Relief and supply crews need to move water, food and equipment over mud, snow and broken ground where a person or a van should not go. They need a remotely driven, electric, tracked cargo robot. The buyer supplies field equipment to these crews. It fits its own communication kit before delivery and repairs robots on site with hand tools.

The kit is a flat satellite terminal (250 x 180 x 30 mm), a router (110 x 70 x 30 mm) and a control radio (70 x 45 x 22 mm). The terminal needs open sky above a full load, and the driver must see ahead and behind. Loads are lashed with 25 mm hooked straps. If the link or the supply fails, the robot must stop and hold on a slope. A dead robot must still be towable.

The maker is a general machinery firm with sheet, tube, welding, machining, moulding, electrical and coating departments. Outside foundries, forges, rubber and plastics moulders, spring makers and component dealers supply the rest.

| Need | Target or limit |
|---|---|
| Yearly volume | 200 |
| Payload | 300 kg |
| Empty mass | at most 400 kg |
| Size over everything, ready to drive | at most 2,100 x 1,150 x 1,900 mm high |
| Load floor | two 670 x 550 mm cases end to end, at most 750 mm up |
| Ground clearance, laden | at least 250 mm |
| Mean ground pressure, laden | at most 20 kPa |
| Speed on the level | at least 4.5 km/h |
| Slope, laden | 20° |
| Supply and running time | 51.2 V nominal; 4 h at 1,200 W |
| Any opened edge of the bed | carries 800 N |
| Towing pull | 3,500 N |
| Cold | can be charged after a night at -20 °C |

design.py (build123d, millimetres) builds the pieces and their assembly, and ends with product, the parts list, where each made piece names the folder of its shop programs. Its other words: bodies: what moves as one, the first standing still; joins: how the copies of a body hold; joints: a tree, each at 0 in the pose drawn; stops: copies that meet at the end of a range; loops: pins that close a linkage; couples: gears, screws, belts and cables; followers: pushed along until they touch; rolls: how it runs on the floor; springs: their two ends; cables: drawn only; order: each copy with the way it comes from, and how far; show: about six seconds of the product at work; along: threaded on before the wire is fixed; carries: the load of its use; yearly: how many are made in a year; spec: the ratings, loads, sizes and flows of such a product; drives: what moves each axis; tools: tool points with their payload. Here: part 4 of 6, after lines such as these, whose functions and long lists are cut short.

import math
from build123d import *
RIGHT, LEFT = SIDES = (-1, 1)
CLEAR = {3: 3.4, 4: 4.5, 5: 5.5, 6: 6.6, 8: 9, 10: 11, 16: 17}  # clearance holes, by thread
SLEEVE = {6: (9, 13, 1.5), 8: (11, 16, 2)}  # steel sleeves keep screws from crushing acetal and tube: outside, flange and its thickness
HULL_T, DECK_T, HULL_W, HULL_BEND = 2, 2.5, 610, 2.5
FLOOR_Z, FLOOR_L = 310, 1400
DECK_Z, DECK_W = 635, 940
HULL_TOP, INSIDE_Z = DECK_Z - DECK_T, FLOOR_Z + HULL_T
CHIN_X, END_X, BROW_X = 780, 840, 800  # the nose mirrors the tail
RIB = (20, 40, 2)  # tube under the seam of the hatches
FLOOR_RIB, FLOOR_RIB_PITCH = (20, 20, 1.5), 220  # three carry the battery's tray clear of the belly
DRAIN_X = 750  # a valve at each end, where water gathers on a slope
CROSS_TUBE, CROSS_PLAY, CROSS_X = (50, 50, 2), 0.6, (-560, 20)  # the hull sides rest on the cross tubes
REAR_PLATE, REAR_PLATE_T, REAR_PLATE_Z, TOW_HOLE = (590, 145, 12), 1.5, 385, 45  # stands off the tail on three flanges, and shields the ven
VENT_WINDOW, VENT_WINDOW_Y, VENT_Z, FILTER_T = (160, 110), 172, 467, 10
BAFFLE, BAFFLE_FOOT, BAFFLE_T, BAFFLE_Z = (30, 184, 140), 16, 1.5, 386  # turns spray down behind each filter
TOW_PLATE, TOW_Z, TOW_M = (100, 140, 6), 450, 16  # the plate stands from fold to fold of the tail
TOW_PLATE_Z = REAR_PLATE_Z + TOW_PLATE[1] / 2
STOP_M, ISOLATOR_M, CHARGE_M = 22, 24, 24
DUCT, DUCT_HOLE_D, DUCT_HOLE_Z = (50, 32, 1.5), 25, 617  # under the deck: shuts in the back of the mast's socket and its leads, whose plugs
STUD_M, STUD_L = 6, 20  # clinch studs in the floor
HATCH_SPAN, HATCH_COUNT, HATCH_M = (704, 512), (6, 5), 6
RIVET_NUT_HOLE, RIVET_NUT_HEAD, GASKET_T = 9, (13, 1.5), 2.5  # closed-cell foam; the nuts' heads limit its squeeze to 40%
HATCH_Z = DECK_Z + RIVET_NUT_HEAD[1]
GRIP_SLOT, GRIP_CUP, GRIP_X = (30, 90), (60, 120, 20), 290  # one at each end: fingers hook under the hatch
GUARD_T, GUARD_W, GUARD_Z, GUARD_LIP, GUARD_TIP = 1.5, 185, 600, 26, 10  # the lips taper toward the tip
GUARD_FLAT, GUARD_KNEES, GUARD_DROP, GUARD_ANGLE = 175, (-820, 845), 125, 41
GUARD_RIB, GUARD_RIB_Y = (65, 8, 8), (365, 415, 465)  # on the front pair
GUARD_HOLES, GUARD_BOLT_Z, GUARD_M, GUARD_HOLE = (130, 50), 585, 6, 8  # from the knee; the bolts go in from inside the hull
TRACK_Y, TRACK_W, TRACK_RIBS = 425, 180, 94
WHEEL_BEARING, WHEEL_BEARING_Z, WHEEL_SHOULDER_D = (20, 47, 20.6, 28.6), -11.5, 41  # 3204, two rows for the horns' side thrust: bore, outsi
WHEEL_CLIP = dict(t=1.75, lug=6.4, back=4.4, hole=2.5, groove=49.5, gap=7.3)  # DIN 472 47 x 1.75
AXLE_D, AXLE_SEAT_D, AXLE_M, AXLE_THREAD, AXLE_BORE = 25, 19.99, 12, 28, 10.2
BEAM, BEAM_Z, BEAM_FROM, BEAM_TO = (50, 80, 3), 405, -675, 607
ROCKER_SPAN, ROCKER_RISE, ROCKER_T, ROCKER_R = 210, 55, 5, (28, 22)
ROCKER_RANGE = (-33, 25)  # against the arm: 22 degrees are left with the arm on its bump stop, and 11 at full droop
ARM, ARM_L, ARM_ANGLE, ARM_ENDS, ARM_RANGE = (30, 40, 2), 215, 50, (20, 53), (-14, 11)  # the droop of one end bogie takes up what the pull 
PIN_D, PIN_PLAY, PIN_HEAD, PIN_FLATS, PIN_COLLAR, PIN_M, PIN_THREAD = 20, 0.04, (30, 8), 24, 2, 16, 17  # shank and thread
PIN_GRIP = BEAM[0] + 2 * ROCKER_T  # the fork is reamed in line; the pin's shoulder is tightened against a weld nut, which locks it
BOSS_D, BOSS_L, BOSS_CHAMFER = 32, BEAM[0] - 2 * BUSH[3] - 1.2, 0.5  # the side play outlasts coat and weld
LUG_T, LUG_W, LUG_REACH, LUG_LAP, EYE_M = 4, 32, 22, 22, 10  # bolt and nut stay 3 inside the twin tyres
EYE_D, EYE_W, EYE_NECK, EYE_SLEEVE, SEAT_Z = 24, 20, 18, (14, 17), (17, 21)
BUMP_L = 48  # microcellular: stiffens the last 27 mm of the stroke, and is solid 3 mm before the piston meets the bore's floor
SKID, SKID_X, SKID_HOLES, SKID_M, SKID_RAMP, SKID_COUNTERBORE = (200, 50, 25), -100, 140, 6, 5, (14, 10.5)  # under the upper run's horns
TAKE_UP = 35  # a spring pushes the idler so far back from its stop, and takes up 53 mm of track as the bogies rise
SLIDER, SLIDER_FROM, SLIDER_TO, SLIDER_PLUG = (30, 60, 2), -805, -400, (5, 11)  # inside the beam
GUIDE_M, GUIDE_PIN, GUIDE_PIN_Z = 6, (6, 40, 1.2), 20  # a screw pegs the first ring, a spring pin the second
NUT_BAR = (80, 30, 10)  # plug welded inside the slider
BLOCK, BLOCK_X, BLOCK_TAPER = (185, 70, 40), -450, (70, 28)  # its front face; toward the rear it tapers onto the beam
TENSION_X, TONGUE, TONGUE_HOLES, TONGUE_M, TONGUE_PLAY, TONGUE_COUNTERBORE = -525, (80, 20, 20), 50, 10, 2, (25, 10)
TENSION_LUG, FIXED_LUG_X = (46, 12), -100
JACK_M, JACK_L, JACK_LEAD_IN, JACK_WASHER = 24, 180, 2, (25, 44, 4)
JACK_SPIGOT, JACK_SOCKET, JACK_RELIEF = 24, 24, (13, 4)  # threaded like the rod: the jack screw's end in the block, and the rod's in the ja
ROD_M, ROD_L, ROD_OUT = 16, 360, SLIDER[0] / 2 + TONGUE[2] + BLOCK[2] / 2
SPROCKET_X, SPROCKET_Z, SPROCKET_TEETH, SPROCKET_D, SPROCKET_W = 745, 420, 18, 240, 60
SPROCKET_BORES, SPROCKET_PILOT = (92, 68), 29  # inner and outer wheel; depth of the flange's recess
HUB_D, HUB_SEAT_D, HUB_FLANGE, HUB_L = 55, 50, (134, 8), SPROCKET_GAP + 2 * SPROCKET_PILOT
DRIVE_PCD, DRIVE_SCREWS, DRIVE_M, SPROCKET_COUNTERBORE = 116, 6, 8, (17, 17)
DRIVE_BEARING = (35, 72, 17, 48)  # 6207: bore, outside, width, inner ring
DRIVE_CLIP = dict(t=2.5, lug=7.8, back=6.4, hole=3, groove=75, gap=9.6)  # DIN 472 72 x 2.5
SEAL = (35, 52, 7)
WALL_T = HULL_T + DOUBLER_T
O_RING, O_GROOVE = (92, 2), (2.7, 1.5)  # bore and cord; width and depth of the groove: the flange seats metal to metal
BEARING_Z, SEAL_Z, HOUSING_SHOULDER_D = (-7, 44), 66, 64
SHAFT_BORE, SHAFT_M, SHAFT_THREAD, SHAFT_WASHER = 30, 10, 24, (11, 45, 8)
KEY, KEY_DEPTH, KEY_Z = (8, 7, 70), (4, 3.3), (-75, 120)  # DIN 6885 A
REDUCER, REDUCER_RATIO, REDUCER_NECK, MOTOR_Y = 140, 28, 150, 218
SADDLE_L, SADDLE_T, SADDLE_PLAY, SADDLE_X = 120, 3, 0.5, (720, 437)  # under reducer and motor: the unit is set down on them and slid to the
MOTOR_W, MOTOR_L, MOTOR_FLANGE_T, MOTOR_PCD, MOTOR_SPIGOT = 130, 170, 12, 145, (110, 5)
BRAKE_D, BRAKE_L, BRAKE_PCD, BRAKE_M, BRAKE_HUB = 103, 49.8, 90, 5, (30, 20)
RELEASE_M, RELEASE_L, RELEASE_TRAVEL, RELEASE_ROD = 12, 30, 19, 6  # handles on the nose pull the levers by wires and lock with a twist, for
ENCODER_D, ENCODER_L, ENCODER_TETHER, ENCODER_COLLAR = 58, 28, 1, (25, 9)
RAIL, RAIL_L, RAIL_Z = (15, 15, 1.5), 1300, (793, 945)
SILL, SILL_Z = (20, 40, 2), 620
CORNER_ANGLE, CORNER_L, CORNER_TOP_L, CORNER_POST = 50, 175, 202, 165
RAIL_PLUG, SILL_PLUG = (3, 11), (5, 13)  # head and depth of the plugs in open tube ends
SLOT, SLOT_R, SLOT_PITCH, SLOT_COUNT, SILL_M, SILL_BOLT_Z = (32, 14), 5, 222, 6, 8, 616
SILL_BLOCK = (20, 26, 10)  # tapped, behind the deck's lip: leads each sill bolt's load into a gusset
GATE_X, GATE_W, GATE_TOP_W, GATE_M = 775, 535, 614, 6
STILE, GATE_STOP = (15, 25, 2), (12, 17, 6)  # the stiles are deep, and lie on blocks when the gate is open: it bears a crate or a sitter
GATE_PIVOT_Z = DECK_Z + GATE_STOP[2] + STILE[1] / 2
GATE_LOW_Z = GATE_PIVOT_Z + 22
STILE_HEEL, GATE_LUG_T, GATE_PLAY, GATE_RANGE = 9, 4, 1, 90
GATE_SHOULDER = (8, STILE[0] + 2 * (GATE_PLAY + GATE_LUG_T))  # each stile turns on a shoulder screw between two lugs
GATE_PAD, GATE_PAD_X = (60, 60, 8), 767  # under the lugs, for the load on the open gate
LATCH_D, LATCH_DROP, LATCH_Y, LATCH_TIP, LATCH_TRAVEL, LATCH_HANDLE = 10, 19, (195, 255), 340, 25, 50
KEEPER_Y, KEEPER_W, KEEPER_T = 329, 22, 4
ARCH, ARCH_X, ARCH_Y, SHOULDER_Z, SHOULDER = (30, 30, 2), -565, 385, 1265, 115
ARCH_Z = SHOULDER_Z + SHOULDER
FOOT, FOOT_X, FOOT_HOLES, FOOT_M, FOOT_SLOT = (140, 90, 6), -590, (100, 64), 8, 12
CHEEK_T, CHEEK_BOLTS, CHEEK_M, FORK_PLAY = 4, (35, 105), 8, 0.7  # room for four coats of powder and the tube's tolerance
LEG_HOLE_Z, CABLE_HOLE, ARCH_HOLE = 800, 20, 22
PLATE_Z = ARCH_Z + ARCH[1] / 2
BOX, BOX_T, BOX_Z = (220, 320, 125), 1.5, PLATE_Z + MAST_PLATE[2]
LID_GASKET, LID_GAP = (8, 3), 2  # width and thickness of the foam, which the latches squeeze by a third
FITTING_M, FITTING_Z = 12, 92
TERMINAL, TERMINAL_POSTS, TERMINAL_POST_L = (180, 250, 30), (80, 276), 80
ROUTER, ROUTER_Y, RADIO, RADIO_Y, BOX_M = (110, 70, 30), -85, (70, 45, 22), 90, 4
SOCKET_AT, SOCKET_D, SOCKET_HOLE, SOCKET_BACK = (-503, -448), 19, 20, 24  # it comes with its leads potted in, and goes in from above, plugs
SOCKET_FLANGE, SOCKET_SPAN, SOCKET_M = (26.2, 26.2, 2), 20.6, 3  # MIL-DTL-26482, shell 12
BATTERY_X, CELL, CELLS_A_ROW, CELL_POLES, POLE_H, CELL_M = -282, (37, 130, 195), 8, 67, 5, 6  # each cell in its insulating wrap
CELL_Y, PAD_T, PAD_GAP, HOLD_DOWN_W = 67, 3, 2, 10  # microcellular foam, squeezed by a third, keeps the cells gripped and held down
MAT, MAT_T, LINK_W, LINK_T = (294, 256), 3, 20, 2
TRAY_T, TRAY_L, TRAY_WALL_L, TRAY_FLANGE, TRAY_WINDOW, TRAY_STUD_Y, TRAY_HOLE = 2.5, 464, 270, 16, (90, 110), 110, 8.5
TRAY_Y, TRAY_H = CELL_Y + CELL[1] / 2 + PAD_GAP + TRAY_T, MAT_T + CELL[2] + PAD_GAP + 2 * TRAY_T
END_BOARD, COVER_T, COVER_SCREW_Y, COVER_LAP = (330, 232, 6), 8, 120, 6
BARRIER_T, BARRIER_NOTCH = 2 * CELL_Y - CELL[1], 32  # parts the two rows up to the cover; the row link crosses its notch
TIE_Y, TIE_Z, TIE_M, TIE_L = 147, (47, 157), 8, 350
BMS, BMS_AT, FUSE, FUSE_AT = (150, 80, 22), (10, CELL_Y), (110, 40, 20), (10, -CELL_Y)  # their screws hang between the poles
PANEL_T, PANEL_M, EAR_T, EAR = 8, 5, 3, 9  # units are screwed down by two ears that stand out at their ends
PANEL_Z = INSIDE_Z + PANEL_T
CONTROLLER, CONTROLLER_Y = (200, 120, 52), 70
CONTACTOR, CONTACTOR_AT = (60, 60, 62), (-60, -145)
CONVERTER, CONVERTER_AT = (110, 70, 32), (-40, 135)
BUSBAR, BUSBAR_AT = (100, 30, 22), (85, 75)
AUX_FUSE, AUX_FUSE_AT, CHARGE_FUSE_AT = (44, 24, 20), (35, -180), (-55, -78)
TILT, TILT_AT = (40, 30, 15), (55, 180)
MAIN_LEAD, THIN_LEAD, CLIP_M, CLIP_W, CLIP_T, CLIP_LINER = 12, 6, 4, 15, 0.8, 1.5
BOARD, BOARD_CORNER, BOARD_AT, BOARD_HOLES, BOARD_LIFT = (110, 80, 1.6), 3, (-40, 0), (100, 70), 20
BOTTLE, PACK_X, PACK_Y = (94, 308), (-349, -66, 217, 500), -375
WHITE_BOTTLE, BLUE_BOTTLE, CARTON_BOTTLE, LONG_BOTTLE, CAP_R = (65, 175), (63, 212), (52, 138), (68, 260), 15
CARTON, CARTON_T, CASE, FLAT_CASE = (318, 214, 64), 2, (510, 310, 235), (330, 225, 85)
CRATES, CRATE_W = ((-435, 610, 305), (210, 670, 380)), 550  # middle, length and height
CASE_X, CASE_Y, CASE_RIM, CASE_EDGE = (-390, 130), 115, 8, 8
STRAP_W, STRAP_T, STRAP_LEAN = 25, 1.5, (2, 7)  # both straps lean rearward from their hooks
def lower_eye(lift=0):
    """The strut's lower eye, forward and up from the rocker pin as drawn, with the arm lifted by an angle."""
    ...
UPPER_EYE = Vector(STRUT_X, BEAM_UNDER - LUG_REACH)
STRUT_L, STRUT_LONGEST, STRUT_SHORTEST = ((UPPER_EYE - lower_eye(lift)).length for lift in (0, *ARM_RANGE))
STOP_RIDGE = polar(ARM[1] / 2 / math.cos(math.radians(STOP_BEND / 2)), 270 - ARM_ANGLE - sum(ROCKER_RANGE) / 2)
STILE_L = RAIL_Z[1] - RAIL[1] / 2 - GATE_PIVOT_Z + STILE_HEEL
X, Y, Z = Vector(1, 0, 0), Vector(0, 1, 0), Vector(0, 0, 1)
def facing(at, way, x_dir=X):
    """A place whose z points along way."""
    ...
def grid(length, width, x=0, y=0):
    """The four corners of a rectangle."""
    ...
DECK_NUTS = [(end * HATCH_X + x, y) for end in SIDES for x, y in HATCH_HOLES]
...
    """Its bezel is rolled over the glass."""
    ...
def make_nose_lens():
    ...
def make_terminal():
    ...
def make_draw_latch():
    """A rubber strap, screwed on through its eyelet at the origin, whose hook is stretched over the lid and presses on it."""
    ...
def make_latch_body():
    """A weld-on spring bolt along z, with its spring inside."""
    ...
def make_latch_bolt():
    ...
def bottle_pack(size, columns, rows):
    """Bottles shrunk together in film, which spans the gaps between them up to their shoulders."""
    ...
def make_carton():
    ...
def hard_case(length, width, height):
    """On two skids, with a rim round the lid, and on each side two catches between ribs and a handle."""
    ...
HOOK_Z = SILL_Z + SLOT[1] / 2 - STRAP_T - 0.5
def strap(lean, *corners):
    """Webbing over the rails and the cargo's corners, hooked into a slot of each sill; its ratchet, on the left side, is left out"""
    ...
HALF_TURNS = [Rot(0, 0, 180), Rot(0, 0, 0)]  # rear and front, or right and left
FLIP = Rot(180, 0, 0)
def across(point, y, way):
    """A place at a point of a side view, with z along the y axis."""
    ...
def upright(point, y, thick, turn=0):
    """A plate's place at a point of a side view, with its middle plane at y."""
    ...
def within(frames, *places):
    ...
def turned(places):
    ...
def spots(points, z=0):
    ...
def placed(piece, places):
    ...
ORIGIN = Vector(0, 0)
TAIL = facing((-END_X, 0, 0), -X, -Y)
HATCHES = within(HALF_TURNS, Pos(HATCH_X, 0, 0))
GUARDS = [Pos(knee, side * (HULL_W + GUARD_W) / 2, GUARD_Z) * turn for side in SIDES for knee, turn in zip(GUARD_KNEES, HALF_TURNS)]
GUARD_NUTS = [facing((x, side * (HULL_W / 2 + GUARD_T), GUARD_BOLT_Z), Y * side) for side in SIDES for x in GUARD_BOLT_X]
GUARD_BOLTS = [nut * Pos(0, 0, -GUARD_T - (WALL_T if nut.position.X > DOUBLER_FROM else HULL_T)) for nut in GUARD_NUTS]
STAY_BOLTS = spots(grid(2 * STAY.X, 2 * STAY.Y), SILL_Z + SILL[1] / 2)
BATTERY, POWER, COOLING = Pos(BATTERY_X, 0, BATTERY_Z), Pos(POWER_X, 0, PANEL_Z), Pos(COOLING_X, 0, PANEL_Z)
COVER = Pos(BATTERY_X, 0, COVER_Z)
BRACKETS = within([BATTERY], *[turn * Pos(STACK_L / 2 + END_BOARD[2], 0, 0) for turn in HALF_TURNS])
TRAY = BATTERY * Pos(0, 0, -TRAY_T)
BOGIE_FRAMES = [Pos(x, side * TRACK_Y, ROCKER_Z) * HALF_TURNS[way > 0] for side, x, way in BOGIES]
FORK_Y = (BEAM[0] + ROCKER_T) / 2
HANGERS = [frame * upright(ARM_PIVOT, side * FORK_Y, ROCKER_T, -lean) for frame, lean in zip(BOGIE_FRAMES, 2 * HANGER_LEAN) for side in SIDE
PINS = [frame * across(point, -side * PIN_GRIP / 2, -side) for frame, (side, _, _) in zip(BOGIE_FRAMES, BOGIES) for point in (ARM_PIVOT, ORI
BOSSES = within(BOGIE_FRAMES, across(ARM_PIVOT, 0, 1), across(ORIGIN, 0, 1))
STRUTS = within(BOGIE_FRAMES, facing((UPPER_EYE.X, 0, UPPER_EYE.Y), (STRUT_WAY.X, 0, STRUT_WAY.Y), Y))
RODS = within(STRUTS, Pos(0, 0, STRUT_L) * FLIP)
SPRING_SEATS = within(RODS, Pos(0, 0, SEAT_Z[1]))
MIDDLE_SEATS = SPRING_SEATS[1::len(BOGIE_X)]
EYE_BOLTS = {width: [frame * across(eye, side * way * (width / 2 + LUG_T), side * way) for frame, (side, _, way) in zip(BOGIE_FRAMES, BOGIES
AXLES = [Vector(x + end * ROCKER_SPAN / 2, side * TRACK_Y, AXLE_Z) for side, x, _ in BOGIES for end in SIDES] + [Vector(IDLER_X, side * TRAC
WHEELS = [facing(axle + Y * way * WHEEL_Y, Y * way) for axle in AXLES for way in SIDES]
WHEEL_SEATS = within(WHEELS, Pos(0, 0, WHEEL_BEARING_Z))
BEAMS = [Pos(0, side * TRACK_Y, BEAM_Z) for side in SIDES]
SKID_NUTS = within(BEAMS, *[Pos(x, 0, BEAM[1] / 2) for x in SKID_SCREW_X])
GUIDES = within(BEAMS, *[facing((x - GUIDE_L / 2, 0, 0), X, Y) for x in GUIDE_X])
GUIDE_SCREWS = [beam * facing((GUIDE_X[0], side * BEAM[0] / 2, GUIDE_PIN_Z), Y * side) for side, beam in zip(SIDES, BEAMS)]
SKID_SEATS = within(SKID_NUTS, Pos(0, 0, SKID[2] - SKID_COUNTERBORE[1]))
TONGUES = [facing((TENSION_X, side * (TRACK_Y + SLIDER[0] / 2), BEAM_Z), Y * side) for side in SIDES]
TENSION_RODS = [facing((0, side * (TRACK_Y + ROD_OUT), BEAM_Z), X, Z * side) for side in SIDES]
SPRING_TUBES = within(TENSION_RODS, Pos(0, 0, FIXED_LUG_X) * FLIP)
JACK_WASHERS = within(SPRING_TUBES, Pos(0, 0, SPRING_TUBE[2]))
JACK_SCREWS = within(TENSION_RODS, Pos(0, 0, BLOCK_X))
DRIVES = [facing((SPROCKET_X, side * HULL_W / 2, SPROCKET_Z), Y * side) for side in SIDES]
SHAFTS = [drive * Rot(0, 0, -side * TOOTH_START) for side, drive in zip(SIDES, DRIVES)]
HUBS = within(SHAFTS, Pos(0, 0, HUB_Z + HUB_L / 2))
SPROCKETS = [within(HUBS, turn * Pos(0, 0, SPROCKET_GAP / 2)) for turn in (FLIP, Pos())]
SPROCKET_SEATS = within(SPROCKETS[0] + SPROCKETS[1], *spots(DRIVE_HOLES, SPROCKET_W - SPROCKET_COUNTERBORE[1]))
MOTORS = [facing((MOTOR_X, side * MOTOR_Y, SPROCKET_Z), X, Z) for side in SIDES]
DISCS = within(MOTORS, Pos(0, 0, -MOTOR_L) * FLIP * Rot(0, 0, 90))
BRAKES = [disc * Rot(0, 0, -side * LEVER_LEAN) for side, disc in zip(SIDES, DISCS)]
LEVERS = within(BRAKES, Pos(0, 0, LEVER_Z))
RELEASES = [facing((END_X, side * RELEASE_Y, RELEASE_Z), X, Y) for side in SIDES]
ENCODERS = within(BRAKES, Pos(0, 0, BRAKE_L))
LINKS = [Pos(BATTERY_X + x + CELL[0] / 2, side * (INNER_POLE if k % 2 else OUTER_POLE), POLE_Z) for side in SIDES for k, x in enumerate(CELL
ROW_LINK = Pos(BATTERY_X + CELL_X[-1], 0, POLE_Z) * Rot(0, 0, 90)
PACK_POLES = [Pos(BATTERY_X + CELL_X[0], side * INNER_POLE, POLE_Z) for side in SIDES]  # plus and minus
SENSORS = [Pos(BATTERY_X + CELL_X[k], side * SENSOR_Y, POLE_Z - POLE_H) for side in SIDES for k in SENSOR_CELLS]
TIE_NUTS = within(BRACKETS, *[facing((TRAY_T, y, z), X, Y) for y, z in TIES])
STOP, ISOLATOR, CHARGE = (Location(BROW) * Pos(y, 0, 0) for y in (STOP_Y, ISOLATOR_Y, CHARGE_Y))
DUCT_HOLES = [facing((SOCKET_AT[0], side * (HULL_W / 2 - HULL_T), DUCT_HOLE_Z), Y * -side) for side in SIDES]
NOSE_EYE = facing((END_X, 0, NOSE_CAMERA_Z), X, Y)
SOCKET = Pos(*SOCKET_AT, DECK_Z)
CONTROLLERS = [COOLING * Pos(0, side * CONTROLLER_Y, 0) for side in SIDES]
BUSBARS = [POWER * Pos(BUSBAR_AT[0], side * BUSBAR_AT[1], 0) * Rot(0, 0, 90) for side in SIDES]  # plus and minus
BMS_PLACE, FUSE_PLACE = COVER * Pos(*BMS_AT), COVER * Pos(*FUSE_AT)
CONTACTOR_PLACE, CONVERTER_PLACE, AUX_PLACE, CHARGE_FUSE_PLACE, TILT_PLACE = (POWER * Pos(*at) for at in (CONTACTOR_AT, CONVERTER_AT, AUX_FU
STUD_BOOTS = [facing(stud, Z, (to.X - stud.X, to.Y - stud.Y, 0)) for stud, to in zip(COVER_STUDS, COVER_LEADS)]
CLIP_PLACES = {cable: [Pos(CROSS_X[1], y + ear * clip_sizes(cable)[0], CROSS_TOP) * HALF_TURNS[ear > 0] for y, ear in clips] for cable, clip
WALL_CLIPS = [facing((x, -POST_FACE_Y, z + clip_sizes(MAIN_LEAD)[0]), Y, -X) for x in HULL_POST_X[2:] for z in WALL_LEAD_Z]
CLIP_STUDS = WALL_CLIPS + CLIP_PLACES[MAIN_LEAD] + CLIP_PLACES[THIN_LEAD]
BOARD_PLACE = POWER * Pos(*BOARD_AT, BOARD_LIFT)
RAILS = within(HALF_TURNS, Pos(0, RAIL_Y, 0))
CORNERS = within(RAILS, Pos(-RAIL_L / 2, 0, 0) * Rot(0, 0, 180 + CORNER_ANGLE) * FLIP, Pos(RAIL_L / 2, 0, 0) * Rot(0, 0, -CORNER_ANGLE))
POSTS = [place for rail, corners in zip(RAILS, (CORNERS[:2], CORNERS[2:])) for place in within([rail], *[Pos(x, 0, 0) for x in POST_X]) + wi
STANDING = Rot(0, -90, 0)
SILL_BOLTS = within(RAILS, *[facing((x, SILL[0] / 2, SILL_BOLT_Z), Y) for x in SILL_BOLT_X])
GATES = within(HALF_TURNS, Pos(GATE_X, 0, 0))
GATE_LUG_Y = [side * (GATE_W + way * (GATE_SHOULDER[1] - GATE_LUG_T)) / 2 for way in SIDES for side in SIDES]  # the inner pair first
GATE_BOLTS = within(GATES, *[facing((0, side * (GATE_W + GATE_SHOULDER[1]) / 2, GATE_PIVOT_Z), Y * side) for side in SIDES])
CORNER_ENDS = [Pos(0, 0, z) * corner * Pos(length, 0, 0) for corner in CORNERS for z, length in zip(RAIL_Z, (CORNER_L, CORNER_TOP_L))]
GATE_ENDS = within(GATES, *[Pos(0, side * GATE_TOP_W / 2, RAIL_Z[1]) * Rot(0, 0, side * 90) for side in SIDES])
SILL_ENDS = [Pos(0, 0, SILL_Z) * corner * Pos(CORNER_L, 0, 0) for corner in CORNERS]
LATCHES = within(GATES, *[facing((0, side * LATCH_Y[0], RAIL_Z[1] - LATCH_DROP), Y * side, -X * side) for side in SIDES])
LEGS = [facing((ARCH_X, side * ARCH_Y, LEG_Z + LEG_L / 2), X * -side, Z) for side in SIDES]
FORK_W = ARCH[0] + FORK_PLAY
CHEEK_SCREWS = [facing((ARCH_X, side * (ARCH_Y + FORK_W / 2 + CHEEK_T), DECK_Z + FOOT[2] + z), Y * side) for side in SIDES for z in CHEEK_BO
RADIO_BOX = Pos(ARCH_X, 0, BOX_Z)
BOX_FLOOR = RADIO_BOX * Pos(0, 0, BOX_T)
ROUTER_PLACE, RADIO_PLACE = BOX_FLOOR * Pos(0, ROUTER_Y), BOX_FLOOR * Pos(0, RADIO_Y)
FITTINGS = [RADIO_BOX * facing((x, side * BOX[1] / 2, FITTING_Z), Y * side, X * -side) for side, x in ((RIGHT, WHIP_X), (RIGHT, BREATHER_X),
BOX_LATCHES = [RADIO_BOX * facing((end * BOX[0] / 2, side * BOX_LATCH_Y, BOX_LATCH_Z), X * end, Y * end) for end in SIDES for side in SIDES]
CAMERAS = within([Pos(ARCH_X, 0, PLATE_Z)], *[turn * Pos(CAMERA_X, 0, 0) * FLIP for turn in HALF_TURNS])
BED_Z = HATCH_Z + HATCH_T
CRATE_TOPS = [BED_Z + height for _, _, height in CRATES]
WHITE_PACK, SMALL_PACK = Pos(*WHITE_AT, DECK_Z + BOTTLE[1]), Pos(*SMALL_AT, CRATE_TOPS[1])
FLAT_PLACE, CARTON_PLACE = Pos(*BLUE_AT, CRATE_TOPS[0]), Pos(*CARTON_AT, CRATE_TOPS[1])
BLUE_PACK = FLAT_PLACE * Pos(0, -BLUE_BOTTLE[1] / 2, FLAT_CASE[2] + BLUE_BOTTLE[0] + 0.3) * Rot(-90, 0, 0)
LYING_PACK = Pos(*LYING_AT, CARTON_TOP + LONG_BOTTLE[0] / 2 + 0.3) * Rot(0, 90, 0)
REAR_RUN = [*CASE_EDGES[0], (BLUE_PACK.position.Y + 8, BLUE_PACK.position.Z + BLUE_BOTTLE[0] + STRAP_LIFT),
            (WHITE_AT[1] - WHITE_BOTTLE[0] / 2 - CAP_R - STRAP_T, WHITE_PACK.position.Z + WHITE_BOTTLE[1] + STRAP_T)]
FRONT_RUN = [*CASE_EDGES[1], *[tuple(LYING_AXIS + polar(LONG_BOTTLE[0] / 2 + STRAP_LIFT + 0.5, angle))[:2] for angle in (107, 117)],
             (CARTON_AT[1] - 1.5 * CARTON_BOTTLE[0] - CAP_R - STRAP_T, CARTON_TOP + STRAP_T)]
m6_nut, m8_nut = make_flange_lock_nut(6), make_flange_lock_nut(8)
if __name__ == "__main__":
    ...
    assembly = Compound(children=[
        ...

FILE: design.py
        *placed(make_reducer_saddle(), [facing((SADDLE_X[0] - SADDLE_T / 2, side * MOTOR_Y, INSIDE_Z), X, Y) for side in SIDES]),  # Reducer saddle
        *placed(make_motor_saddle(), [facing((SADDLE_X[1] - SADDLE_T / 2, side * MOTOR_Y, INSIDE_Z), X, Y) for side in SIDES]),  # Motor saddle
        *placed(make_floor_rib(), [Pos(BATTERY_X + k * FLOOR_RIB_PITCH, 0, INSIDE_Z + FLOOR_RIB[1] / 2) * Rot(0, 0, 90) for k in (-1, 0, 1)]),  # Floor rib
        *placed(make_hull_post(), [facing((x, side * POST_FACE_Y, (INSIDE_Z + HULL_TOP) / 2), Y * side, Z) for side in SIDES for x in HULL_POST_X]),  # Hull post
        *placed(make_drain_valve(), [Pos(end * DRAIN_X, 0, FLOOR_Z) * FLIP for end in SIDES]),  # Drain plug
        *placed(make_gate_pad(), spots([(end * GATE_PAD_X, side * ((HULL_W - GATE_PAD[1]) / 2 - wall)) for end, wall in zip(SIDES, (HULL_T, WALL_T)) for side in SIDES], HULL_TOP - GATE_PAD[2])),  # Gate pad
        Pos(0, 0, DECK_Z) * make_deck(),  # Deck-1
        *placed(make_deck_gusset(), [facing((x - side * DECK_T / 2, side * HULL_W / 2, HULL_TOP), X * side, Y * side) for side in SIDES for x in GUSSET_X]),  # Deck gusset
        *placed(make_sill_block(), within(SILL_BOLTS, Pos(0, 0, -SILL[0] - DECK_T - SILL_BLOCK[2]))),  # Sill block
        Pos(SOCKET_AT[0], -HULL_W / 2, HULL_TOP - DUCT[1]) * Rot(0, 0, -90) * make_cable_duct(),  # Cable duct-1
        Pos(0, 0, HULL_TOP - RIB[1] / 2) * Rot(0, 0, 90) * make_deck_rib(),  # Deck rib-1
        *placed(make_cross_tube(), [Pos(x, 0, BEAM_Z) * Rot(0, 0, 90) for x in CROSS_X]),  # Cross tube
        *placed(make_outrigger(), [Pos(x, side * (TRACK_Y - BEAM[0] / 2 + HULL_W / 2) / 2, BEAM_Z) * Rot(0, 0, 90) for side in SIDES for x in OUTRIGGER_X]),  # Outrigger
        BEAMS[0] * Pos(BEAM_MIDDLE, 0, 0) * make_right_beam(),  # Right beam-1
        BEAMS[1] * Pos(BEAM_MIDDLE, 0, 0) * make_left_beam(),  # Left beam-1
        *placed(make_beam_collar(), within(BEAMS, facing((BEAM_FROM, 0, -CROSS_PLAY / 2), X, Y))),  # Beam collar
        *placed(make_beam_cap(), within(BEAMS, facing((BEAM_TO, 0, 0), X, Y))),  # Beam cap
        *placed(make_arm_hanger(), HANGERS),  # Arm hanger
        *placed(make_strut_lug(), within(BOGIE_FRAMES, *[upright(UPPER_EYE, side * (BEAM[0] + LUG_T) / 2, LUG_T) for side in SIDES], *[upright(lower_eye(), side * (ARM[0] + LUG_T) / 2, LUG_T, 180 - ARM_ANGLE) for side in SIDES])),  # Strut lug
        *placed(make_fixed_lug(), within(TENSION_RODS, Pos(0, 0, FIXED_LUG_X))),  # Fixed lug
        *placed(make_spring_tube(), SPRING_TUBES),  # Spring tube
        facing((-END_X - REAR_PLATE[2], 0, REAR_PLATE_Z), X, Y) * make_rear_plate(),  # Rear plate-1
        TAIL * Pos(0, TOW_PLATE_Z) * make_tow_plate(),  # Tow plate-1
        TAIL * Pos(0, TOW_Z, TOW_PLATE[2]) * make_eye_bolt(),  # Tow eye-1
        TAIL * Pos(0, TOW_Z, -HULL_T) * FLIP * make_nut(TOW_M),  # Tow nut-1
        *placed(make_vent_filter(), [TAIL * Pos(side * VENT_WINDOW_Y, VENT_Z, -HULL_T - FILTER_T) for side in SIDES]),  # Vent filter
        *placed(make_vent_baffle(), [Pos(HULL_T - END_X, side * VENT_WINDOW_Y, BAFFLE_Z) for side in SIDES]),  # Vent baffle
        *placed(make_clinch_stud(), spots(FLOOR_STUDS, FLOOR_Z)),  # Floor stud
        *placed(make_weld_stud(STUD_M, 16), within([TRAY], *spots(TRAY_STUDS))),  # Tray stud
        *placed(m6_nut, spots(FLOOR_STUDS, PANEL_Z) + within([BATTERY], *spots(TRAY_STUDS))),  # Stud nut
        *placed(make_rivet_nut(*DECK_NUT), spots(DECK_NUTS, DECK_Z)),  # Rivet nut
        *placed(make_hatch_gasket(), within(HATCHES, Pos(0, 0, (DECK_Z + HATCH_Z - GASKET_T) / 2))),  # Hatch gasket
        *placed(make_hatch(), within(HATCHES, Pos(0, 0, HATCH_Z))),  # Hatch
        *placed(make_hatch_cup(), within(HATCHES, *[Pos(end * GRIP_X, 0, HATCH_Z - GRIP_CUP[2]) for end in SIDES])),  # Hatch cup
        *placed(make_sunk_screw(HATCH_M, 20), spots(DECK_NUTS, BED_Z)),  # Hatch screw
        *placed(make_mudguard(), GUARDS),  # Mudguard
        *placed(make_mudguard_rib(), [Pos(GUARD_KNEES[1] - GUARD_RIB[0] / 2 - GUARD_T, side * y, GUARD_Z) for side in SIDES for y in GUARD_RIB_Y]),  # Mudguard rib
        *placed(make_flange_bolt(GUARD_M, 16), turned(GUARD_BOLTS)),  # Mudguard bolt
        *placed(make_weld_nut(GUARD_M), GUARD_NUTS),  # Mudguard nut
        *placed(make_sleeve(GUARD_M, SILL[1]), STAY_BOLTS),  # Stay sleeve
        *placed(make_flange_bolt(GUARD_M, 55), STAY_BOLTS),  # Stay bolt
        *placed(m6_nut, within(STAY_BOLTS, Pos(0, 0, -SILL[1] - GUARD_T) * FLIP)),  # Stay nut

        *placed(make_arm_tube(), within(BOGIE_FRAMES, Rot(0, ARM_ANGLE, 0) * Pos(-ARM_HOLE_X[1], 0, 0))),  # Arm tube
        *placed(make_arm_cap(), within(BOGIE_FRAMES, Rot(0, ARM_ANGLE, 0) * facing((ARM_ENDS[1], 0, 0), X, Y))),  # Arm cap
        *placed(make_arm_boss(), BOSSES),  # Arm boss
        *placed(make_flanged_bush(), within(BOSSES, *[turn * Pos(0, 0, BOSS_L / 2) for turn in (FLIP, Pos())])),  # Bush
        *placed(make_rocker_plate(), within(BOGIE_FRAMES, *[upright(ORIGIN, side * FORK_Y, ROCKER_T) for side in SIDES])),  # Rocker plate
        *placed(make_rocker_stop(), within(BOGIE_FRAMES, Pos(STOP_RIDGE.X, 0, STOP_RIDGE.Y) * Rot(0, ARM_ANGLE + ROCKER_RANGE[1] - 180, 0))),  # Rocker stop
        *placed(make_pivot_pin(), PINS),  # Pivot pin

        *placed(make_weld_nut(PIN_M), within(PINS, Pos(0, 0, -PIN_GRIP) * FLIP)),  # Pin nut
        *placed(make_grease_nipple(), within(PINS, Pos(0, 0, PIN_HEAD[1]))),  # Grease nipple
        *placed(make_pivot_cap(), PINS),  # Pivot cap
        *placed(make_damper_body(), STRUTS),  # Damper body
        *placed(make_damper_rod(), RODS),  # Damper rod
        *placed(make_eye_sleeve(BEAM[0]), within(BOGIE_FRAMES, across(UPPER_EYE, 0, 1))),  # Upper eye sleeve
        *placed(make_eye_sleeve(ARM[0]), within(BOGIE_FRAMES, across(lower_eye(), 0, 1))),  # Lower eye sleeve
        *placed(make_spring_collar(), within(RODS, Pos(0, 0, SEAT_Z[0]))),  # Spring collar
        *placed(make_bump_stop(), within(RODS, Pos(0, 0, BUMP_Z))),  # Bump stop
        *placed(make_hex_bolt(EYE_M, 65), EYE_BOLTS[BEAM[0]]),  # Upper eye bolt
        *placed(make_hex_bolt(EYE_M, 45), EYE_BOLTS[ARM[0]]),  # Lower eye bolt
        *placed(make_weld_nut(EYE_M), [bolt * Pos(0, 0, -width - 2 * LUG_T) * FLIP for width, bolts in EYE_BOLTS.items() for bolt in bolts]),  # Eye nut
        *placed(make_strut_spring(), [seat for seat in SPRING_SEATS if seat not in MIDDLE_SEATS]),  # Strut spring
        *placed(make_middle_spring(), MIDDLE_SEATS),  # Middle spring

        *placed(make_wheel_axle(), [facing(axle, Y) for axle in AXLES]),  # Wheel axle
        *placed(make_wheel_centre(), WHEELS),  # Wheel centre
        *placed(make_tyre(), WHEELS),  # Tyre
        *placed(make_inner_ring(WHEEL_BEARING), WHEEL_SEATS),  # Wheel inner ring
        *placed(make_outer_ring(WHEEL_BEARING), WHEEL_SEATS),  # Wheel outer ring
        *placed(make_circlip(**WHEEL_CLIP), within(WHEEL_SEATS, Pos(0, 0, -WHEEL_CLIP["t"] - 0.1))),  # Wheel circlip
        *placed(make_flange_bolt(AXLE_M, 25), within(WHEEL_SEATS, Pos(0, 0, WHEEL_BEARING[2]))),  # Axle bolt

        *placed(make_slider(), within(BEAMS, Pos(SLIDER_MIDDLE, 0, 0))),  # Slider
        *placed(make_tube_plug(SLIDER, *SLIDER_PLUG), within(BEAMS, Pos(SLIDER_FROM, 0, 0) * HALF_TURNS[0])),  # Slider plug
        *placed(make_slider_pad(), GUIDES),  # Slider pad
        *placed(make_button_screw(GUIDE_M, 8), GUIDE_SCREWS),  # Pad screw
        *placed(make_spring_pin(*GUIDE_PIN), within(BEAMS, facing((GUIDE_X[1], 0, GUIDE_PIN_Z), Y, Z))),  # Pad pin
        *placed(make_nut_bar(), within(TONGUES, Pos(0, 0, -SLIDER[2] - NUT_BAR[2]))),  # Nut bar
        *placed(make_slider_tongue(), TONGUES),  # Slider tongue
        *placed(make_tension_block(), within(TONGUES, Pos(BLOCK_X - TENSION_X, 0, TONGUE[2]))),  # Tension block
        *placed(make_flange_bolt(TONGUE_M, 65), within(TONGUES, *[Pos(x - TENSION_X, 0, TONGUE[2] + BLOCK[2] - TONGUE_COUNTERBORE[1]) for x in TONGUE_X])),  # Tongue bolt
        *placed(make_jack_screw(), JACK_SCREWS),  # Jack screw
        *placed(hex_nut(JACK_M, FLATS[JACK_M], THIN_NUT_H[JACK_M]), JACK_SCREWS),  # Block nut
        *placed(shank(ROD_M, ROD_L), within(JACK_SCREWS, Pos(0, 0, JACK_L - JACK_SOCKET + ROD_L))),  # Tension rod
        *placed(make_idler_spring(), SPRING_TUBES),  # Idler spring
        *placed(ring(*JACK_WASHER), JACK_WASHERS),  # Jack washer
        *placed(make_lock_nut(JACK_M), within(JACK_WASHERS, Pos(0, 0, JACK_WASHER[2]))),  # Jack nut
        *placed(make_flange_lock_nut(ROD_M), within(TENSION_RODS, Pos(0, 0, FIXED_LUG_X + TENSION_LUG[1] + TAKE_UP))),  # Jam nut
        *placed(make_track_skid(), within(BEAMS, Pos(SKID_X, 0, BEAM[1] / 2))),  # Track skid
        *placed(make_rivet_nut(*BEAM_NUT), SKID_NUTS),  # Skid nut
        *placed(make_sleeve(SKID_M, SKID[2] - SKID_COUNTERBORE[1] - RIVET_NUT_HEAD[1], flanged=True), SKID_SEATS),  # Skid sleeve
        *placed(make_cap_screw(SKID_M, 35), within(SKID_SEATS, Pos(0, 0, SLEEVE[SKID_M][2]))),  # Skid screw
        *placed(make_track(), [upright(ORIGIN, side * TRACK_Y, 0) for side in SIDES]),  # Track

        *placed(make_o_ring(), within(DRIVES, Pos(0, 0, O_GROOVE[1] / 2))),  # Flange gasket
        *placed(make_bearing_housing(), DRIVES),  # Bearing housing
        *placed(make_cap_screw(DRIVE_M, 35), within(DRIVES, *spots(DRIVE_HOLES, FLANGE_TOP))),  # Housing screw
        *placed(make_inner_ring(DRIVE_BEARING), within(DRIVES, *[Pos(0, 0, z) for z in BEARING_Z])),  # Drive inner ring
        *placed(make_outer_ring(DRIVE_BEARING), within(DRIVES, *[Pos(0, 0, z) for z in BEARING_Z])),  # Drive outer ring
        *placed(make_bearing_spacer(), within(DRIVES, Pos(0, 0, COLLAR_Z[0]))),  # Bearing spacer
        *placed(make_circlip(**DRIVE_CLIP), within(DRIVES, Pos(0, 0, BEARING_Z[0] - DRIVE_CLIP["t"] - 0.1))),  # Drive circlip
        *placed(make_shaft_seal(), within(DRIVES, Pos(0, 0, SEAL_Z + SEAL[2] - 0.5) * FLIP)),  # Shaft seal
        *placed(make_drive_shaft(), SHAFTS),  # Drive shaft
        *placed(make_key(KEY), within(SHAFTS, *[facing((SHAFT_BORE / 2 - KEY_DEPTH[0], 0, z), X, Z) for z in KEY_Z])),  # Drive key
        *placed(make_sprocket_hub(), HUBS),  # Sprocket hub
        *placed(make_hub_flange(), within(HUBS, *[turn * Pos(0, 0, HUB_L / 2 - HUB_FLANGE[1]) for turn in (FLIP, Pos())])),  # Hub flange
        *placed(make_inner_sprocket(), SPROCKETS[0]),  # Inner sprocket
        *placed(make_outer_sprocket(), SPROCKETS[1]),  # Outer sprocket
        *placed(make_sleeve(DRIVE_M, SPROCKET_W - SPROCKET_COUNTERBORE[1] - SPROCKET_PILOT, flanged=True), SPROCKET_SEATS),  # Sprocket sleeve
        *placed(make_cap_screw(DRIVE_M, 25), within(SPROCKET_SEATS, Pos(0, 0, SLEEVE[DRIVE_M][2]))),  # Sprocket screw
        *placed(make_shaft_washer(), within(HUBS, Pos(0, 0, HUB_L / 2))),  # Shaft washer
        *placed(make_flange_bolt(SHAFT_M, 25), within(HUBS, Pos(0, 0, HUB_L / 2 + SHAFT_WASHER[2]))),  # Shaft bolt
        *placed(make_reducer_case(), DRIVES),  # Reducer case
        *placed(make_cap_screw(DRIVE_M, 25), within(DRIVES, *spots(REDUCER_HOLES))),  # Reducer screw
        *placed(make_reducer_output(), SHAFTS),  # Reducer output
        *placed(make_reducer_input(), MOTORS),  # Reducer input
        *placed(make_motor_stator(), MOTORS),  # Motor stator
        *placed(make_motor_rotor(), MOTORS),  # Motor rotor
        *placed(make_cap_screw(DRIVE_M, 25), within(MOTORS, *[at * FLIP for at in spots(MOTOR_HOLES, -MOTOR_FLANGE_T)])),  # Motor screw
        *placed(make_brake_flange(), BRAKES),  # Brake flange
        *placed(make_brake_body(), BRAKES),  # Brake body
        *placed(make_brake_plate(), BRAKES),  # Brake plate
        *placed(make_brake_disc(), DISCS),  # Brake disc
        *placed(make_brake_lever(), LEVERS),  # Brake lever
        *placed(make_brake_switch(), BRAKES),  # Brake switch
        *placed(make_switch_plunger(), BRAKES),  # Switch plunger
        *placed(make_release_body(), RELEASES),  # Release body
        *placed(make_release_handle(), RELEASES),  # Release handle
        *placed(make_panel_nut(RELEASE_M), within(RELEASES, Pos(0, 0, -HULL_T) * FLIP)),  # Release nut
        *placed(make_encoder_case(), ENCODERS),  # Encoder case
        *placed(make_encoder_hub(), ENCODERS),  # Encoder hub
        *placed(make_set_screw(), within(ENCODERS, ENCODER_SCREW)),  # Encoder screw
        *placed(make_cap_screw(BRAKE_M, 60), within(ENCODERS, *spots(BRAKE_HOLES, ENCODER_TETHER))),  # Brake screw

        TRAY * make_battery_tray(),  # Battery tray-1
        *placed(make_clinch_nut(STUD_M), turned(within([TRAY], *spots(TRAY_NUTS)))),  # Tray nut
        *placed(make_cell_strip(), [TRAY * Pos(0, side * (TRAY_Y - TRAY_FLANGE + HOLD_DOWN_W / 2), TRAY_H - TRAY_T - (PAD_T + PAD_GAP) / 2) for side in SIDES]),  # Cell strip
        BATTERY * make_heater_mat(),  # Heater mat-1
        *placed(make_cell(), within([BATTERY], *[Pos(x, side * CELL_Y, MAT_T) for side in SIDES for x in CELL_X])),  # Cell
        BATTERY * upright(Vector(0, MAT_T), 0, BARRIER_T) * make_row_barrier(),  # Row barrier-1
        *placed(make_cell_sensor(), SENSORS),  # Cell sensor
        *placed(make_pole_boot(), PACK_POLES),  # Pole boot
        *placed(make_cell_link(), LINKS),  # Cell link
        ROW_LINK * make_row_link(),  # Row link-1
        *placed(make_flange_nut(CELL_M), within(LINKS, *[Pos(end * CELL[0] / 2, 0, LINK_T) for end in SIDES]) + [ROW_LINK * Pos(end * INNER_POLE, 0, LINK_T) for end in SIDES] + PACK_POLES),  # Cell nut
        *placed(make_cell_pad(), within(BRACKETS, facing((-END_BOARD[2] - (PAD_T + PAD_GAP) / 2, 0, MAT_T + CELL[2] / 2), X, Y))),  # Cell pad
        *placed(make_end_board(), within(BRACKETS, facing((-END_BOARD[2], 0, END_BOARD[1] / 2), X, Y))),  # End board
        *placed(make_battery_bracket(), BRACKETS),  # Battery bracket
        *placed(make_flange_bolt(STUD_M, 16), within([BATTERY], *spots(TRAY_NUTS, TRAY_T))),  # Bracket bolt
        *placed(shank(TIE_M, TIE_L), within([BATTERY], *[facing((TIE_L / 2, y, z), X, Y) for y, z in TIES])),  # Tie rod
        *placed(m8_nut, TIE_NUTS),  # Tie nut
        COVER * Pos(0, 0, -COVER_T) * make_battery_cover(),  # Battery cover-1
        *placed(make_cap_screw(COVER_M, 16), within([COVER], *spots(COVER_SCREWS))),  # Cover screw
        BMS_PLACE * unit(BMS, BMS_POLES, BMS_PLUGS),  # Battery manager-1
        FUSE_PLACE * unit(FUSE, FUSE_POLES),  # Main fuse-1
        *placed(make_stud_boot(), STUD_BOOTS),  # Stud boot
        *placed(make_button_screw(PANEL_M, 20), within([COVER], *spots(COVER_UNIT_SCREWS, EAR_T))),  # Cover unit screw
        *placed(make_lock_nut(PANEL_M), within([COVER], *[at * FLIP for at in spots(COVER_UNIT_SCREWS, -COVER_T)])),  # Cover unit nut
        POWER * Pos(0, 0, -PANEL_T) * make_power_panel(),  # Power panel-1
        CONTACTOR_PLACE * unit(CONTACTOR, PAIR, COIL_PLUG),  # Contactor-1
        CONVERTER_PLACE * unit(CONVERTER, [], CONVERTER_PLUGS),  # Converter-1
        AUX_PLACE * unit(AUX_FUSE, [], AUX_PLUGS),  # Auxiliary fuse-1
        CHARGE_FUSE_PLACE * unit(AUX_FUSE, [], AUX_PLUGS),  # Charge fuse-1
        TILT_PLACE * unit(TILT, [], TILT_PLUG),  # Tilt sensor-1
        *placed(make_weld_stud(CLIP_M, 12), CLIP_STUDS),  # Clip stud
        *placed(make_cable_clip(MAIN_LEAD), WALL_CLIPS + CLIP_PLACES[MAIN_LEAD]),  # Large clip
        *placed(make_cable_clip(THIN_LEAD), CLIP_PLACES[THIN_LEAD]),  # Small clip
        *placed(make_flange_nut(CLIP_M), within(CLIP_STUDS, Pos(0, 0, 2 * CLIP_T))),  # Clip nut
        *placed(unit(BUSBAR, BUSBAR_POLES), BUSBARS),  # Busbar
        *placed(make_standoff(3, BOARD_LIFT, 5.5), within([POWER], *spots(BOARD_POSTS))),  # Board standoff
        BOARD_PLACE * make_vehicle_board(),  # Vehicle board-1
        *placed(make_cap_screw(3, 6), within([POWER], *spots(BOARD_POSTS, BOARD_LIFT + BOARD[2]))),  # Board screw
        COOLING * Pos(0, 0, -PANEL_T) * make_cooling_plate(),  # Cooling plate-1
        *placed(unit(CONTROLLER, CONTROLLER_POLES, CONTROLLER_PLUGS), CONTROLLERS),  # Motor controller
        *placed(make_button_screw(PANEL_M, 10), within([POWER], *spots(POWER_SCREWS, EAR_T)) + within([COOLING], *spots(CONTROLLER_SCREWS, EAR_T))),  # Unit screw
        STOP * make_stop_body(),  # Stop body-1
        STOP * make_stop_head(),  # Stop head-1
        STOP * make_stop_nut(),  # Stop nut-1
        STOP * make_stop_contacts(),  # Stop contacts-1
        ISOLATOR * make_isolator_body(),  # Isolator body-1
        ISOLATOR * make_isolator_key(),  # Isolator key-1
        CHARGE * wall_fitting(CHARGE_M, 34, 16, 24, 0),  # Charging socket-1
        NOSE_EYE * make_nose_camera(),  # Nose camera-1
        NOSE_EYE * make_nose_lens(),  # Nose lens-1
        *placed(make_panel_nut(CHARGE_M), [ISOLATOR, *within([CHARGE, NOSE_EYE], Pos(0, 0, -HULL_T) * FLIP)]),  # Brow nut
        DUCT_HOLES[0] * make_grommet(DUCT_HOLE_D, HULL_T),  # Duct grommet-1
        DUCT_HOLES[1] * make_grommet(DUCT_HOLE_D, HULL_T, closed=True),  # Blanking plug-1
        SOCKET * make_mast_socket(),  # Mast socket-1
        SOCKET * make_mast_plug(),  # Mast plug-1
        *placed(make_cap_screw(SOCKET_M, 6), within([SOCKET], *spots(SOCKET_HOLES, SOCKET_FLANGE[2]))),  # Socket screw

        *placed(make_sill(), within(RAILS, Pos(0, 0, SILL_Z))),  # Sill
        *placed(make_corner_sill(), [Pos(0, 0, SILL_Z) * corner * Pos(CORNER_L / 2, 0, 0) for corner in CORNERS]),  # Corner sill
        *placed(make_side_rail(), within(RAILS, *[Pos(0, 0, z) for z in RAIL_Z])),  # Side rail
        *placed(make_corner_rail(), [Pos(0, 0, RAIL_Z[0]) * corner * Pos(CORNER_L / 2, 0, 0) for corner in CORNERS]),  # Corner rail
        *placed(make_corner_top_rail(), [Pos(0, 0, RAIL_Z[1]) * corner * Pos(CORNER_TOP_L / 2, 0, 0) for corner in CORNERS]),  # Corner top rail
        *placed(make_lower_post(), [Pos(0, 0, (SILL_Z + SILL[1] / 2 + RAIL_Z[0] - RAIL[1] / 2) / 2) * post * STANDING for post in POSTS]),  # Lower post
        *placed(make_upper_post(), [Pos(0, 0, sum(RAIL_Z) / 2) * post * STANDING for post in POSTS]),  # Upper post
        *placed(make_latch_keeper(), within(HALF_TURNS, *[upright(Vector(end * GATE_X, RAIL_Z[1] - LATCH_DROP), KEEPER_Y + KEEPER_T / 2, KEEPER_T) for end in SIDES])),  # Latch keeper

        *placed(make_sleeve(SILL_M, SILL[0] - SILL[2]), SILL_BOLTS),  # Sill sleeve
        *placed(make_flange_bolt(SILL_M, 35), SILL_BOLTS),  # Sill bolt
        *placed(make_gate_lug(), within(GATES, *[upright(Vector(0, GATE_PIVOT_Z), y, GATE_LUG_T) for y in GATE_LUG_Y])),  # Gate lug
        *placed(make_gate_stop(), within(HALF_TURNS, *[Pos(BROW_X - GATE_STOP[0] / 2, side * GATE_W / 2, DECK_Z) for side in SIDES])),  # Gate stop
        *placed(make_gate_top_rail(), within(GATES, Pos(0, 0, RAIL_Z[1]) * Rot(0, 0, 90))),  # Gate top rail
        *placed(make_gate_low_rail(), within(GATES, Pos(0, 0, GATE_LOW_Z) * Rot(0, 0, 90))),  # Gate low rail
        *placed(make_gate_mid_rail(), within(GATES, *[Pos(0, side * (GATE_HALF_L + RAIL[0]) / 2, RAIL_Z[0]) * Rot(0, 0, 90) for side in SIDES])),  # Gate mid rail
        *placed(make_gate_post(), within(GATES, Pos(0, 0, (RAIL_Z[1] + GATE_LOW_Z) / 2) * STANDING)),  # Gate post
        *placed(make_gate_stile(), within(GATES, *[Pos(0, side * GATE_W / 2, GATE_PIVOT_Z - STILE_HEEL + STILE_L / 2) * STANDING for side in SIDES])),  # Gate stile
        *placed(make_gate_bolt(), GATE_BOLTS),  # Gate bolt
        *placed(make_lock_nut(GATE_M), within(GATE_BOLTS, Pos(0, 0, -GATE_SHOULDER[1]) * FLIP)),  # Gate nut
        *placed(make_tube_plug(RAIL, *RAIL_PLUG), CORNER_ENDS),  # Rail plug
        *placed(make_tube_plug(RAIL, *RAIL_PLUG), GATE_ENDS),  # Gate plug
        *placed(make_tube_plug(SILL, *SILL_PLUG), SILL_ENDS),  # Sill plug
        *placed(make_latch_body(), LATCHES),  # Latch body
        *placed(make_latch_bolt(), LATCHES),  # Latch bolt

        *placed(make_arch_foot(), [Pos(FOOT_X, side * ARCH_Y, DECK_Z) for side in SIDES]),  # Arch foot
        *placed(make_arch_cheek(), [upright(Vector(ARCH_X, DECK_Z + FOOT[2]), side * ARCH_Y + way * (FORK_W + CHEEK_T) / 2, CHEEK_T) for side in SIDES for way in SIDES]),  # Arch cheek
        *placed(make_flange_bolt(FOOT_M, 20), spots(FOOT_BOLTS, DECK_Z + FOOT[2])),  # Foot bolt
        *placed(make_weld_nut(FOOT_M), turned(spots(FOOT_BOLTS, HULL_TOP))),  # Foot nut
        LEGS[0] * make_right_leg(),  # Right leg-1
        LEGS[1] * make_left_leg(),  # Left leg-1
        *placed(make_arch_shoulder(), [facing((ARCH_X, side * (ARCH_Y - SHOULDER / 2), SHOULDER_Z + SHOULDER / 2), X * -side, Z - Y * side) for side in SIDES]),  # Arch shoulder
        facing((ARCH_X, 0, ARCH_Z), X, Y) * make_arch_top(),  # Arch top-1
        *placed(make_sleeve(CHEEK_M, ARCH[0]), within(CHEEK_SCREWS, Pos(0, 0, -CHEEK_T - FORK_PLAY / 2))),  # Leg sleeve
        *placed(make_flange_bolt(CHEEK_M, 50), CHEEK_SCREWS),  # Leg bolt
        *placed(m8_nut, within(CHEEK_SCREWS, Pos(0, 0, -FORK_W - 2 * CHEEK_T) * FLIP)),  # Leg nut
        facing((ARCH_X + ARCH[1] / 2, -ARCH_Y, LEG_HOLE_Z), X, Y) * make_grommet(CABLE_HOLE, ARCH[2]),  # Grommet-1
        Pos(ARCH_X, 0, PLATE_Z) * make_mast_plate(),  # Mast plate-1
        RADIO_BOX * make_radio_box(),  # Radio box-1
        Pos(ARCH_X, 0, LID_Z) * FLIP * make_box_lid(),  # Box lid-1
        RADIO_BOX * Pos(0, 0, RADOME_Z) * make_radome(),  # Radome-1
        RADIO_BOX * Pos(0, 0, RADOME_Z - LID_GASKET[1]) * make_lid_gasket(),  # Lid gasket-1
        *placed(make_cable_bush(), within([BOX_FLOOR], *spots(BOX_CABLE_HOLES))),  # Cable bush
        *placed(make_clinch_nut(BOX_M), [Pos(ARCH_X, 0, PLATE_Z) * at * FLIP for at in spots(PLATE_NUTS)]),  # Plate nut
        *placed(make_clinch_nut(BOX_M), within(BOX_LATCHES, Pos(0, 0, -BOX_T) * FLIP)),  # Clinch nut
        *placed(make_draw_latch(), BOX_LATCHES),  # Draw latch
        *placed(make_standoff(BOX_M, TERMINAL_POST_L, 7), within([BOX_FLOOR], *spots(grid(*TERMINAL_POSTS)))),  # Terminal standoff
        BOX_FLOOR * Pos(0, 0, TERMINAL_POST_L) * make_terminal(),  # Satellite terminal-1
        ROUTER_PLACE * unit(ROUTER, [], ROUTER_PLUGS, CLEAR[BOX_M]),  # Router-1
        RADIO_PLACE * unit(RADIO, [], RADIO_PLUGS, CLEAR[BOX_M]),  # Radio-1
        *placed(make_button_screw(BOX_M, 10), within([BOX_FLOOR], *spots(CAMERA_SCREWS), *spots(MODULE_SCREWS, EAR_T), *spots(grid(*TERMINAL_POSTS), TERMINAL_POST_L + EAR_T)) + within(BOX_LATCHES, Pos(0, 0, 6))),  # Box screw
        *placed(make_camera(), CAMERAS),  # Camera
        *placed(make_camera_lens(), CAMERAS),  # Camera lens
        FITTINGS[0] * make_whip_aerial(),  # Whip aerial-1
        FITTINGS[1] * wall_fitting(FITTING_M, 26, 12, 9, 0),  # Breather-1
        FITTINGS[2] * make_stub_aerial(),  # Stub aerial-1
        FITTINGS[3] * make_gnss_aerial(),  # Positioning aerial-1
        *placed(make_panel_nut(FITTING_M), within(FITTINGS, Pos(0, 0, -BOX_T) * FLIP)),  # Fitting nut

        *placed(bottle_pack(BOTTLE, 3, 2), [Pos(x, PACK_Y, DECK_Z) for x in PACK_X]),  # Water pack
        Pos(CRATES[0][0], 0, BED_Z) * hard_case(CRATES[0][1], CRATE_W, CRATES[0][2]),  # Rear crate-1
        Pos(CRATES[1][0], 0, BED_Z) * hard_case(CRATES[1][1], CRATE_W, CRATES[1][2]),  # Front crate-1
        *placed(hard_case(*CASE), [Pos(x, CASE_Y, top) for x, top in zip(CASE_X, CRATE_TOPS)]),  # Hard case
        FLAT_PLACE * hard_case(*FLAT_CASE),  # Flat case-1
        WHITE_PACK * bottle_pack(WHITE_BOTTLE, 4, 2),  # White pack-1
        BLUE_PACK * bottle_pack(BLUE_BOTTLE, 5, 2),  # Blue pack-1
        SMALL_PACK * bottle_pack(CARTON_BOTTLE, 2, 3),  # Small pack-1
        CARTON_PLACE * make_carton(),  # Carton-1
        CARTON_PLACE * Pos(0, 0, CARTON_T) * bottle_pack(CARTON_BOTTLE, 6, 4),  # Carton pack-1
        LYING_PACK * bottle_pack(LONG_BOTTLE, 1, 2),  # Lying pack-1
        Pos(SLOT_X[1], 0, HOOK_Z) * strap(STRAP_LEAN[0], *REAR_RUN),  # Rear strap-1
        Pos(SLOT_X[-2], 0, HOOK_Z) * strap(STRAP_LEAN[1], *FRONT_RUN),  # Front strap-1
    ])


# Pieces

OLIVE, BLACK, GREY, WHITE = "#43472f paint", "black plastic", "grey plastic", "white plastic"


def made(material, finish, *names):
    return {name: {"folder": name.lower().replace(" ", "_"), "material": material, "finish": finish} for name in names}


def standard(code, *names, **more):
    return {name: {"bought": code, **more} for name in names}


def bought(sold_as, material, finish, grams, *threads, **more):
    return {"bought": sold_as, "material": material, "finish": finish, "grams": grams, **({"threads": list(threads)} if threads else {}), **more}


def thread(male, d, start, end, at=(0, 0), pitch=None, frame=Plane.XY):
    return {"male": male, "d": d, "pitch": pitch or PITCH[d], "from": frame.from_local_coords((*at, start)), "to": frame.from_local_coords((*at, end))}


def flange_bolt(d, length, grams, patch=False):
    plain = max(2 * PITCH[d], length - 2 * d - 6)
    return bought(f"hex flange bolt M{d} x {length}, class 8.8, zinc plated, DIN 6921" + patch * ", with thread-locking patch", "steel, class 8.8", "zinc steel", grams, thread(True, d, -plain, -length))


def serrated_nut(d, grams):
    return bought(f"serrated flange nut M{d}, class 8, zinc plated", "steel, class 8", "zinc steel", grams, thread(False, d, 0, FLANGE_NUT_H[d]))


def flange_lock_nut(d, grams):
    return bought(f"all-metal lock nut with flange M{d}, class 8, zinc plated, DIN 6927", "steel, class 8", "zinc steel", grams, thread(False, d, 0, FLANGE_LOCK_NUT_H[d]))


def rivet_nut(kind, sizes, grams):
    return bought(f"blind rivet nut M6, flat head, {kind}, steel", "zinc steel", "zinc steel", grams, thread(False, HATCH_M, -sizes[0], -sizes[1]))


def weld_stud(d, length, grams):
    return bought(f"weld stud M{d} x {length}, ISO 13918 PT, steel 4.8, copper plated", "mild steel S235", "copper plated steel", grams, thread(True, d, 1.5, length))


def weld_nut(d, grams):
    return bought(f"square weld nut M{d}, DIN 928, steel", "mild steel S235", OLIVE, grams, thread(False, d, 0, WELD_NUT[d][1]))


def panel_nut(d, grams):
    flats, height = PANEL_NUT[d]
    return bought(f"thin panel nut M{d}x1.5, hexagon {flats}, {height} thick, brass", "brass", "nickel", grams, thread(False, d, 0, height, pitch=1.5))


def standoff(d, length, flats, grams):
    return bought(f"male-female hexagon standoff M{d} x {length} + {2 * d}, {flats} across flats, brass", "brass", "brass", grams,
                  thread(True, d, -1.5 * PITCH[d], -2 * d), thread(False, d, length, length - 2 * d))


def sleeve(sold_as, grams):
    return bought(f"{sold_as}, zinc plated", "steel", "zinc steel", grams)


def wall_thread(d, length):
    return thread(True, d, 0, -length, pitch=1.5)


def cargo(sold_as, material, finish, grams):
    return bought(sold_as, material, finish, grams, prop=True)


DAMPER = f"coil-over damper, {EYE_M} mm eyes, {STRUT_LONGEST:.0f} mm long, {STRUT_LONGEST - STRUT_SHORTEST:.0f} mm stroke, with a microcellular bump stop {BUMP_L} long"
GEARBOX = f"right-angle bevel-planetary reducer {REDUCER_RATIO}:1, 450 N m, hollow shaft {SHAFT_BORE}"
MOTOR = "brushless motor 48 V 2 kW, 3000 rpm, 6.4 N m, with Hall sensors and thermistor"
BRAKE = "spring-applied brake 8 N m, 24 V, bore 19, 103 x 49.8, with steel flange, hand release and a microswitch on its lever"
RELEASE = f"twist-lock pull control M{RELEASE_M} with T-handle and wire, {RELEASE_TRAVEL} mm travel, sealed"
WHEEL_BALL_BEARING = "double-row angular contact ball bearing 3204-2RS, 20 x 47 x 20.6"
ENCODER = f"hollow-shaft incremental encoder {ENCODER_D}, bore {TAIL_D}, 5 V, 1024 lines"
STOP_BUTTON = "emergency stop button 22 mm, 30 mm head, twist release, 2 NC"
ISOLATOR_SWITCH = "battery isolator switch 60 V 200 A, with detents"
CONNECTOR = "bayonet connector MIL-DTL-26482, shell 12, 8 poles, IP67: plug, and square-flange socket with seal and potted leads"
SPRING_BOLT = f"weld-on spring bolt {LATCH_D} mm, {LATCH_TRAVEL} mm travel"
CAMERA = "network wedge camera 12 V 3 W, IP67"
DRIVING_CAMERA = f"panel-mounted network camera M{CHARGE_M} with LED lamp ring, 24 V 8 W, IP67"

PIECES = {
    **made("mild steel S235", OLIVE, "Hull floor", "Hull nose", "Hull tail", "Hull side", "Floor rib", "Deck rib", "Cross tube", "Outrigger"),
    **made("structural steel S355", OLIVE, "Right beam", "Left beam"),  # the tongue's slot opens the tube where the rear arm twists it
    **made("mild steel S235", OLIVE, "Fixed lug", "Rear plate", "Tow plate", "Spring tube", "Nut bar", "Sill", "Corner sill", "Latch keeper", "Gate lug",
           "Arch foot", "Arch cheek", "Right leg", "Left leg", "Arch shoulder", "Arch top", "Mast plate", "Cable duct", "Beam collar", "Beam cap", "Arm cap", "Mudguard rib",
           "Reducer saddle", "Motor saddle"),
    **made("structural steel S355", OLIVE, "Deck", "Drive doubler", "Gate pad", "Mudguard", "Arm hanger", "Strut lug", "Arm tube", "Arm boss", "Rocker plate", "Rocker stop", "Wheel axle",
           "Side rail", "Corner rail", "Corner top rail", "Lower post", "Upper post", "Gate top rail", "Gate low rail", "Gate mid rail", "Gate post", "Gate stile",
           "Deck gusset", "Hull post", "Sill block", "Slider", "Gate stop"),
    **made("structural steel S355", "black paint", "Sprocket hub", "Hub flange"),
    **made("structural steel S355", "zinc steel", "Slider tongue", "Shaft washer"),
    **made("steel C45", "zinc steel", "Pivot pin", "Jack screw"),
    **made("steel C45", "blackened steel", "Drive shaft"),
    **made("spring steel", "#2b2b26 paint", "Strut spring", "Middle spring", "Idler spring"),
    **made("aluminium 5052-H32", OLIVE, "Hatch", "Hatch cup", "Radio box", "Box lid", "Battery tray", "Battery bracket"),
    **made("aluminium 5052-H32", "aluminium", "Power panel", "Cooling plate", "Vent baffle"),
    **made("aluminium 6061-T6", "aluminium", "Bearing spacer", "End board"),
    **made("aluminium 6061-T6", OLIVE, "Tension block"),
    **made("aluminium 6061-T6", "black anodised aluminium", "Bearing housing"),
    **made("aluminium A380", "aluminium", "Wheel centre"),
    **made("rubber NR", "black rubber", "Tyre"),
    **made("rubber NBR", "black rubber", "Pivot cap"),
    **made("foam", "black foam", "Vent filter", "Hatch gasket", "Lid gasket", "Cell pad", "Cell strip"),  # the filter is open-cell polyurethane, the gaskets closed-cell EPDM
    **made("acetal (POM)", BLACK, "Inner sprocket", "Outer sprocket", "Track skid", "Slider pad"),
    **made("PP V0", GREY, "Row barrier", "Battery cover"),
    **made("ASA", WHITE, "Radome"),
    **made("copper", "tin", "Cell link", "Row link"),
    **made("FR4", "green plastic", "Vehicle board"),

    # Screws, pins and bolts without a lock nut or patch, and the tow nut, go in with medium thread-locker, which also seals those that pierce the hull.
    **standard("ISO4017 M10x45", "Lower eye bolt"), **standard("ISO4017 M10x65", "Upper eye bolt"),
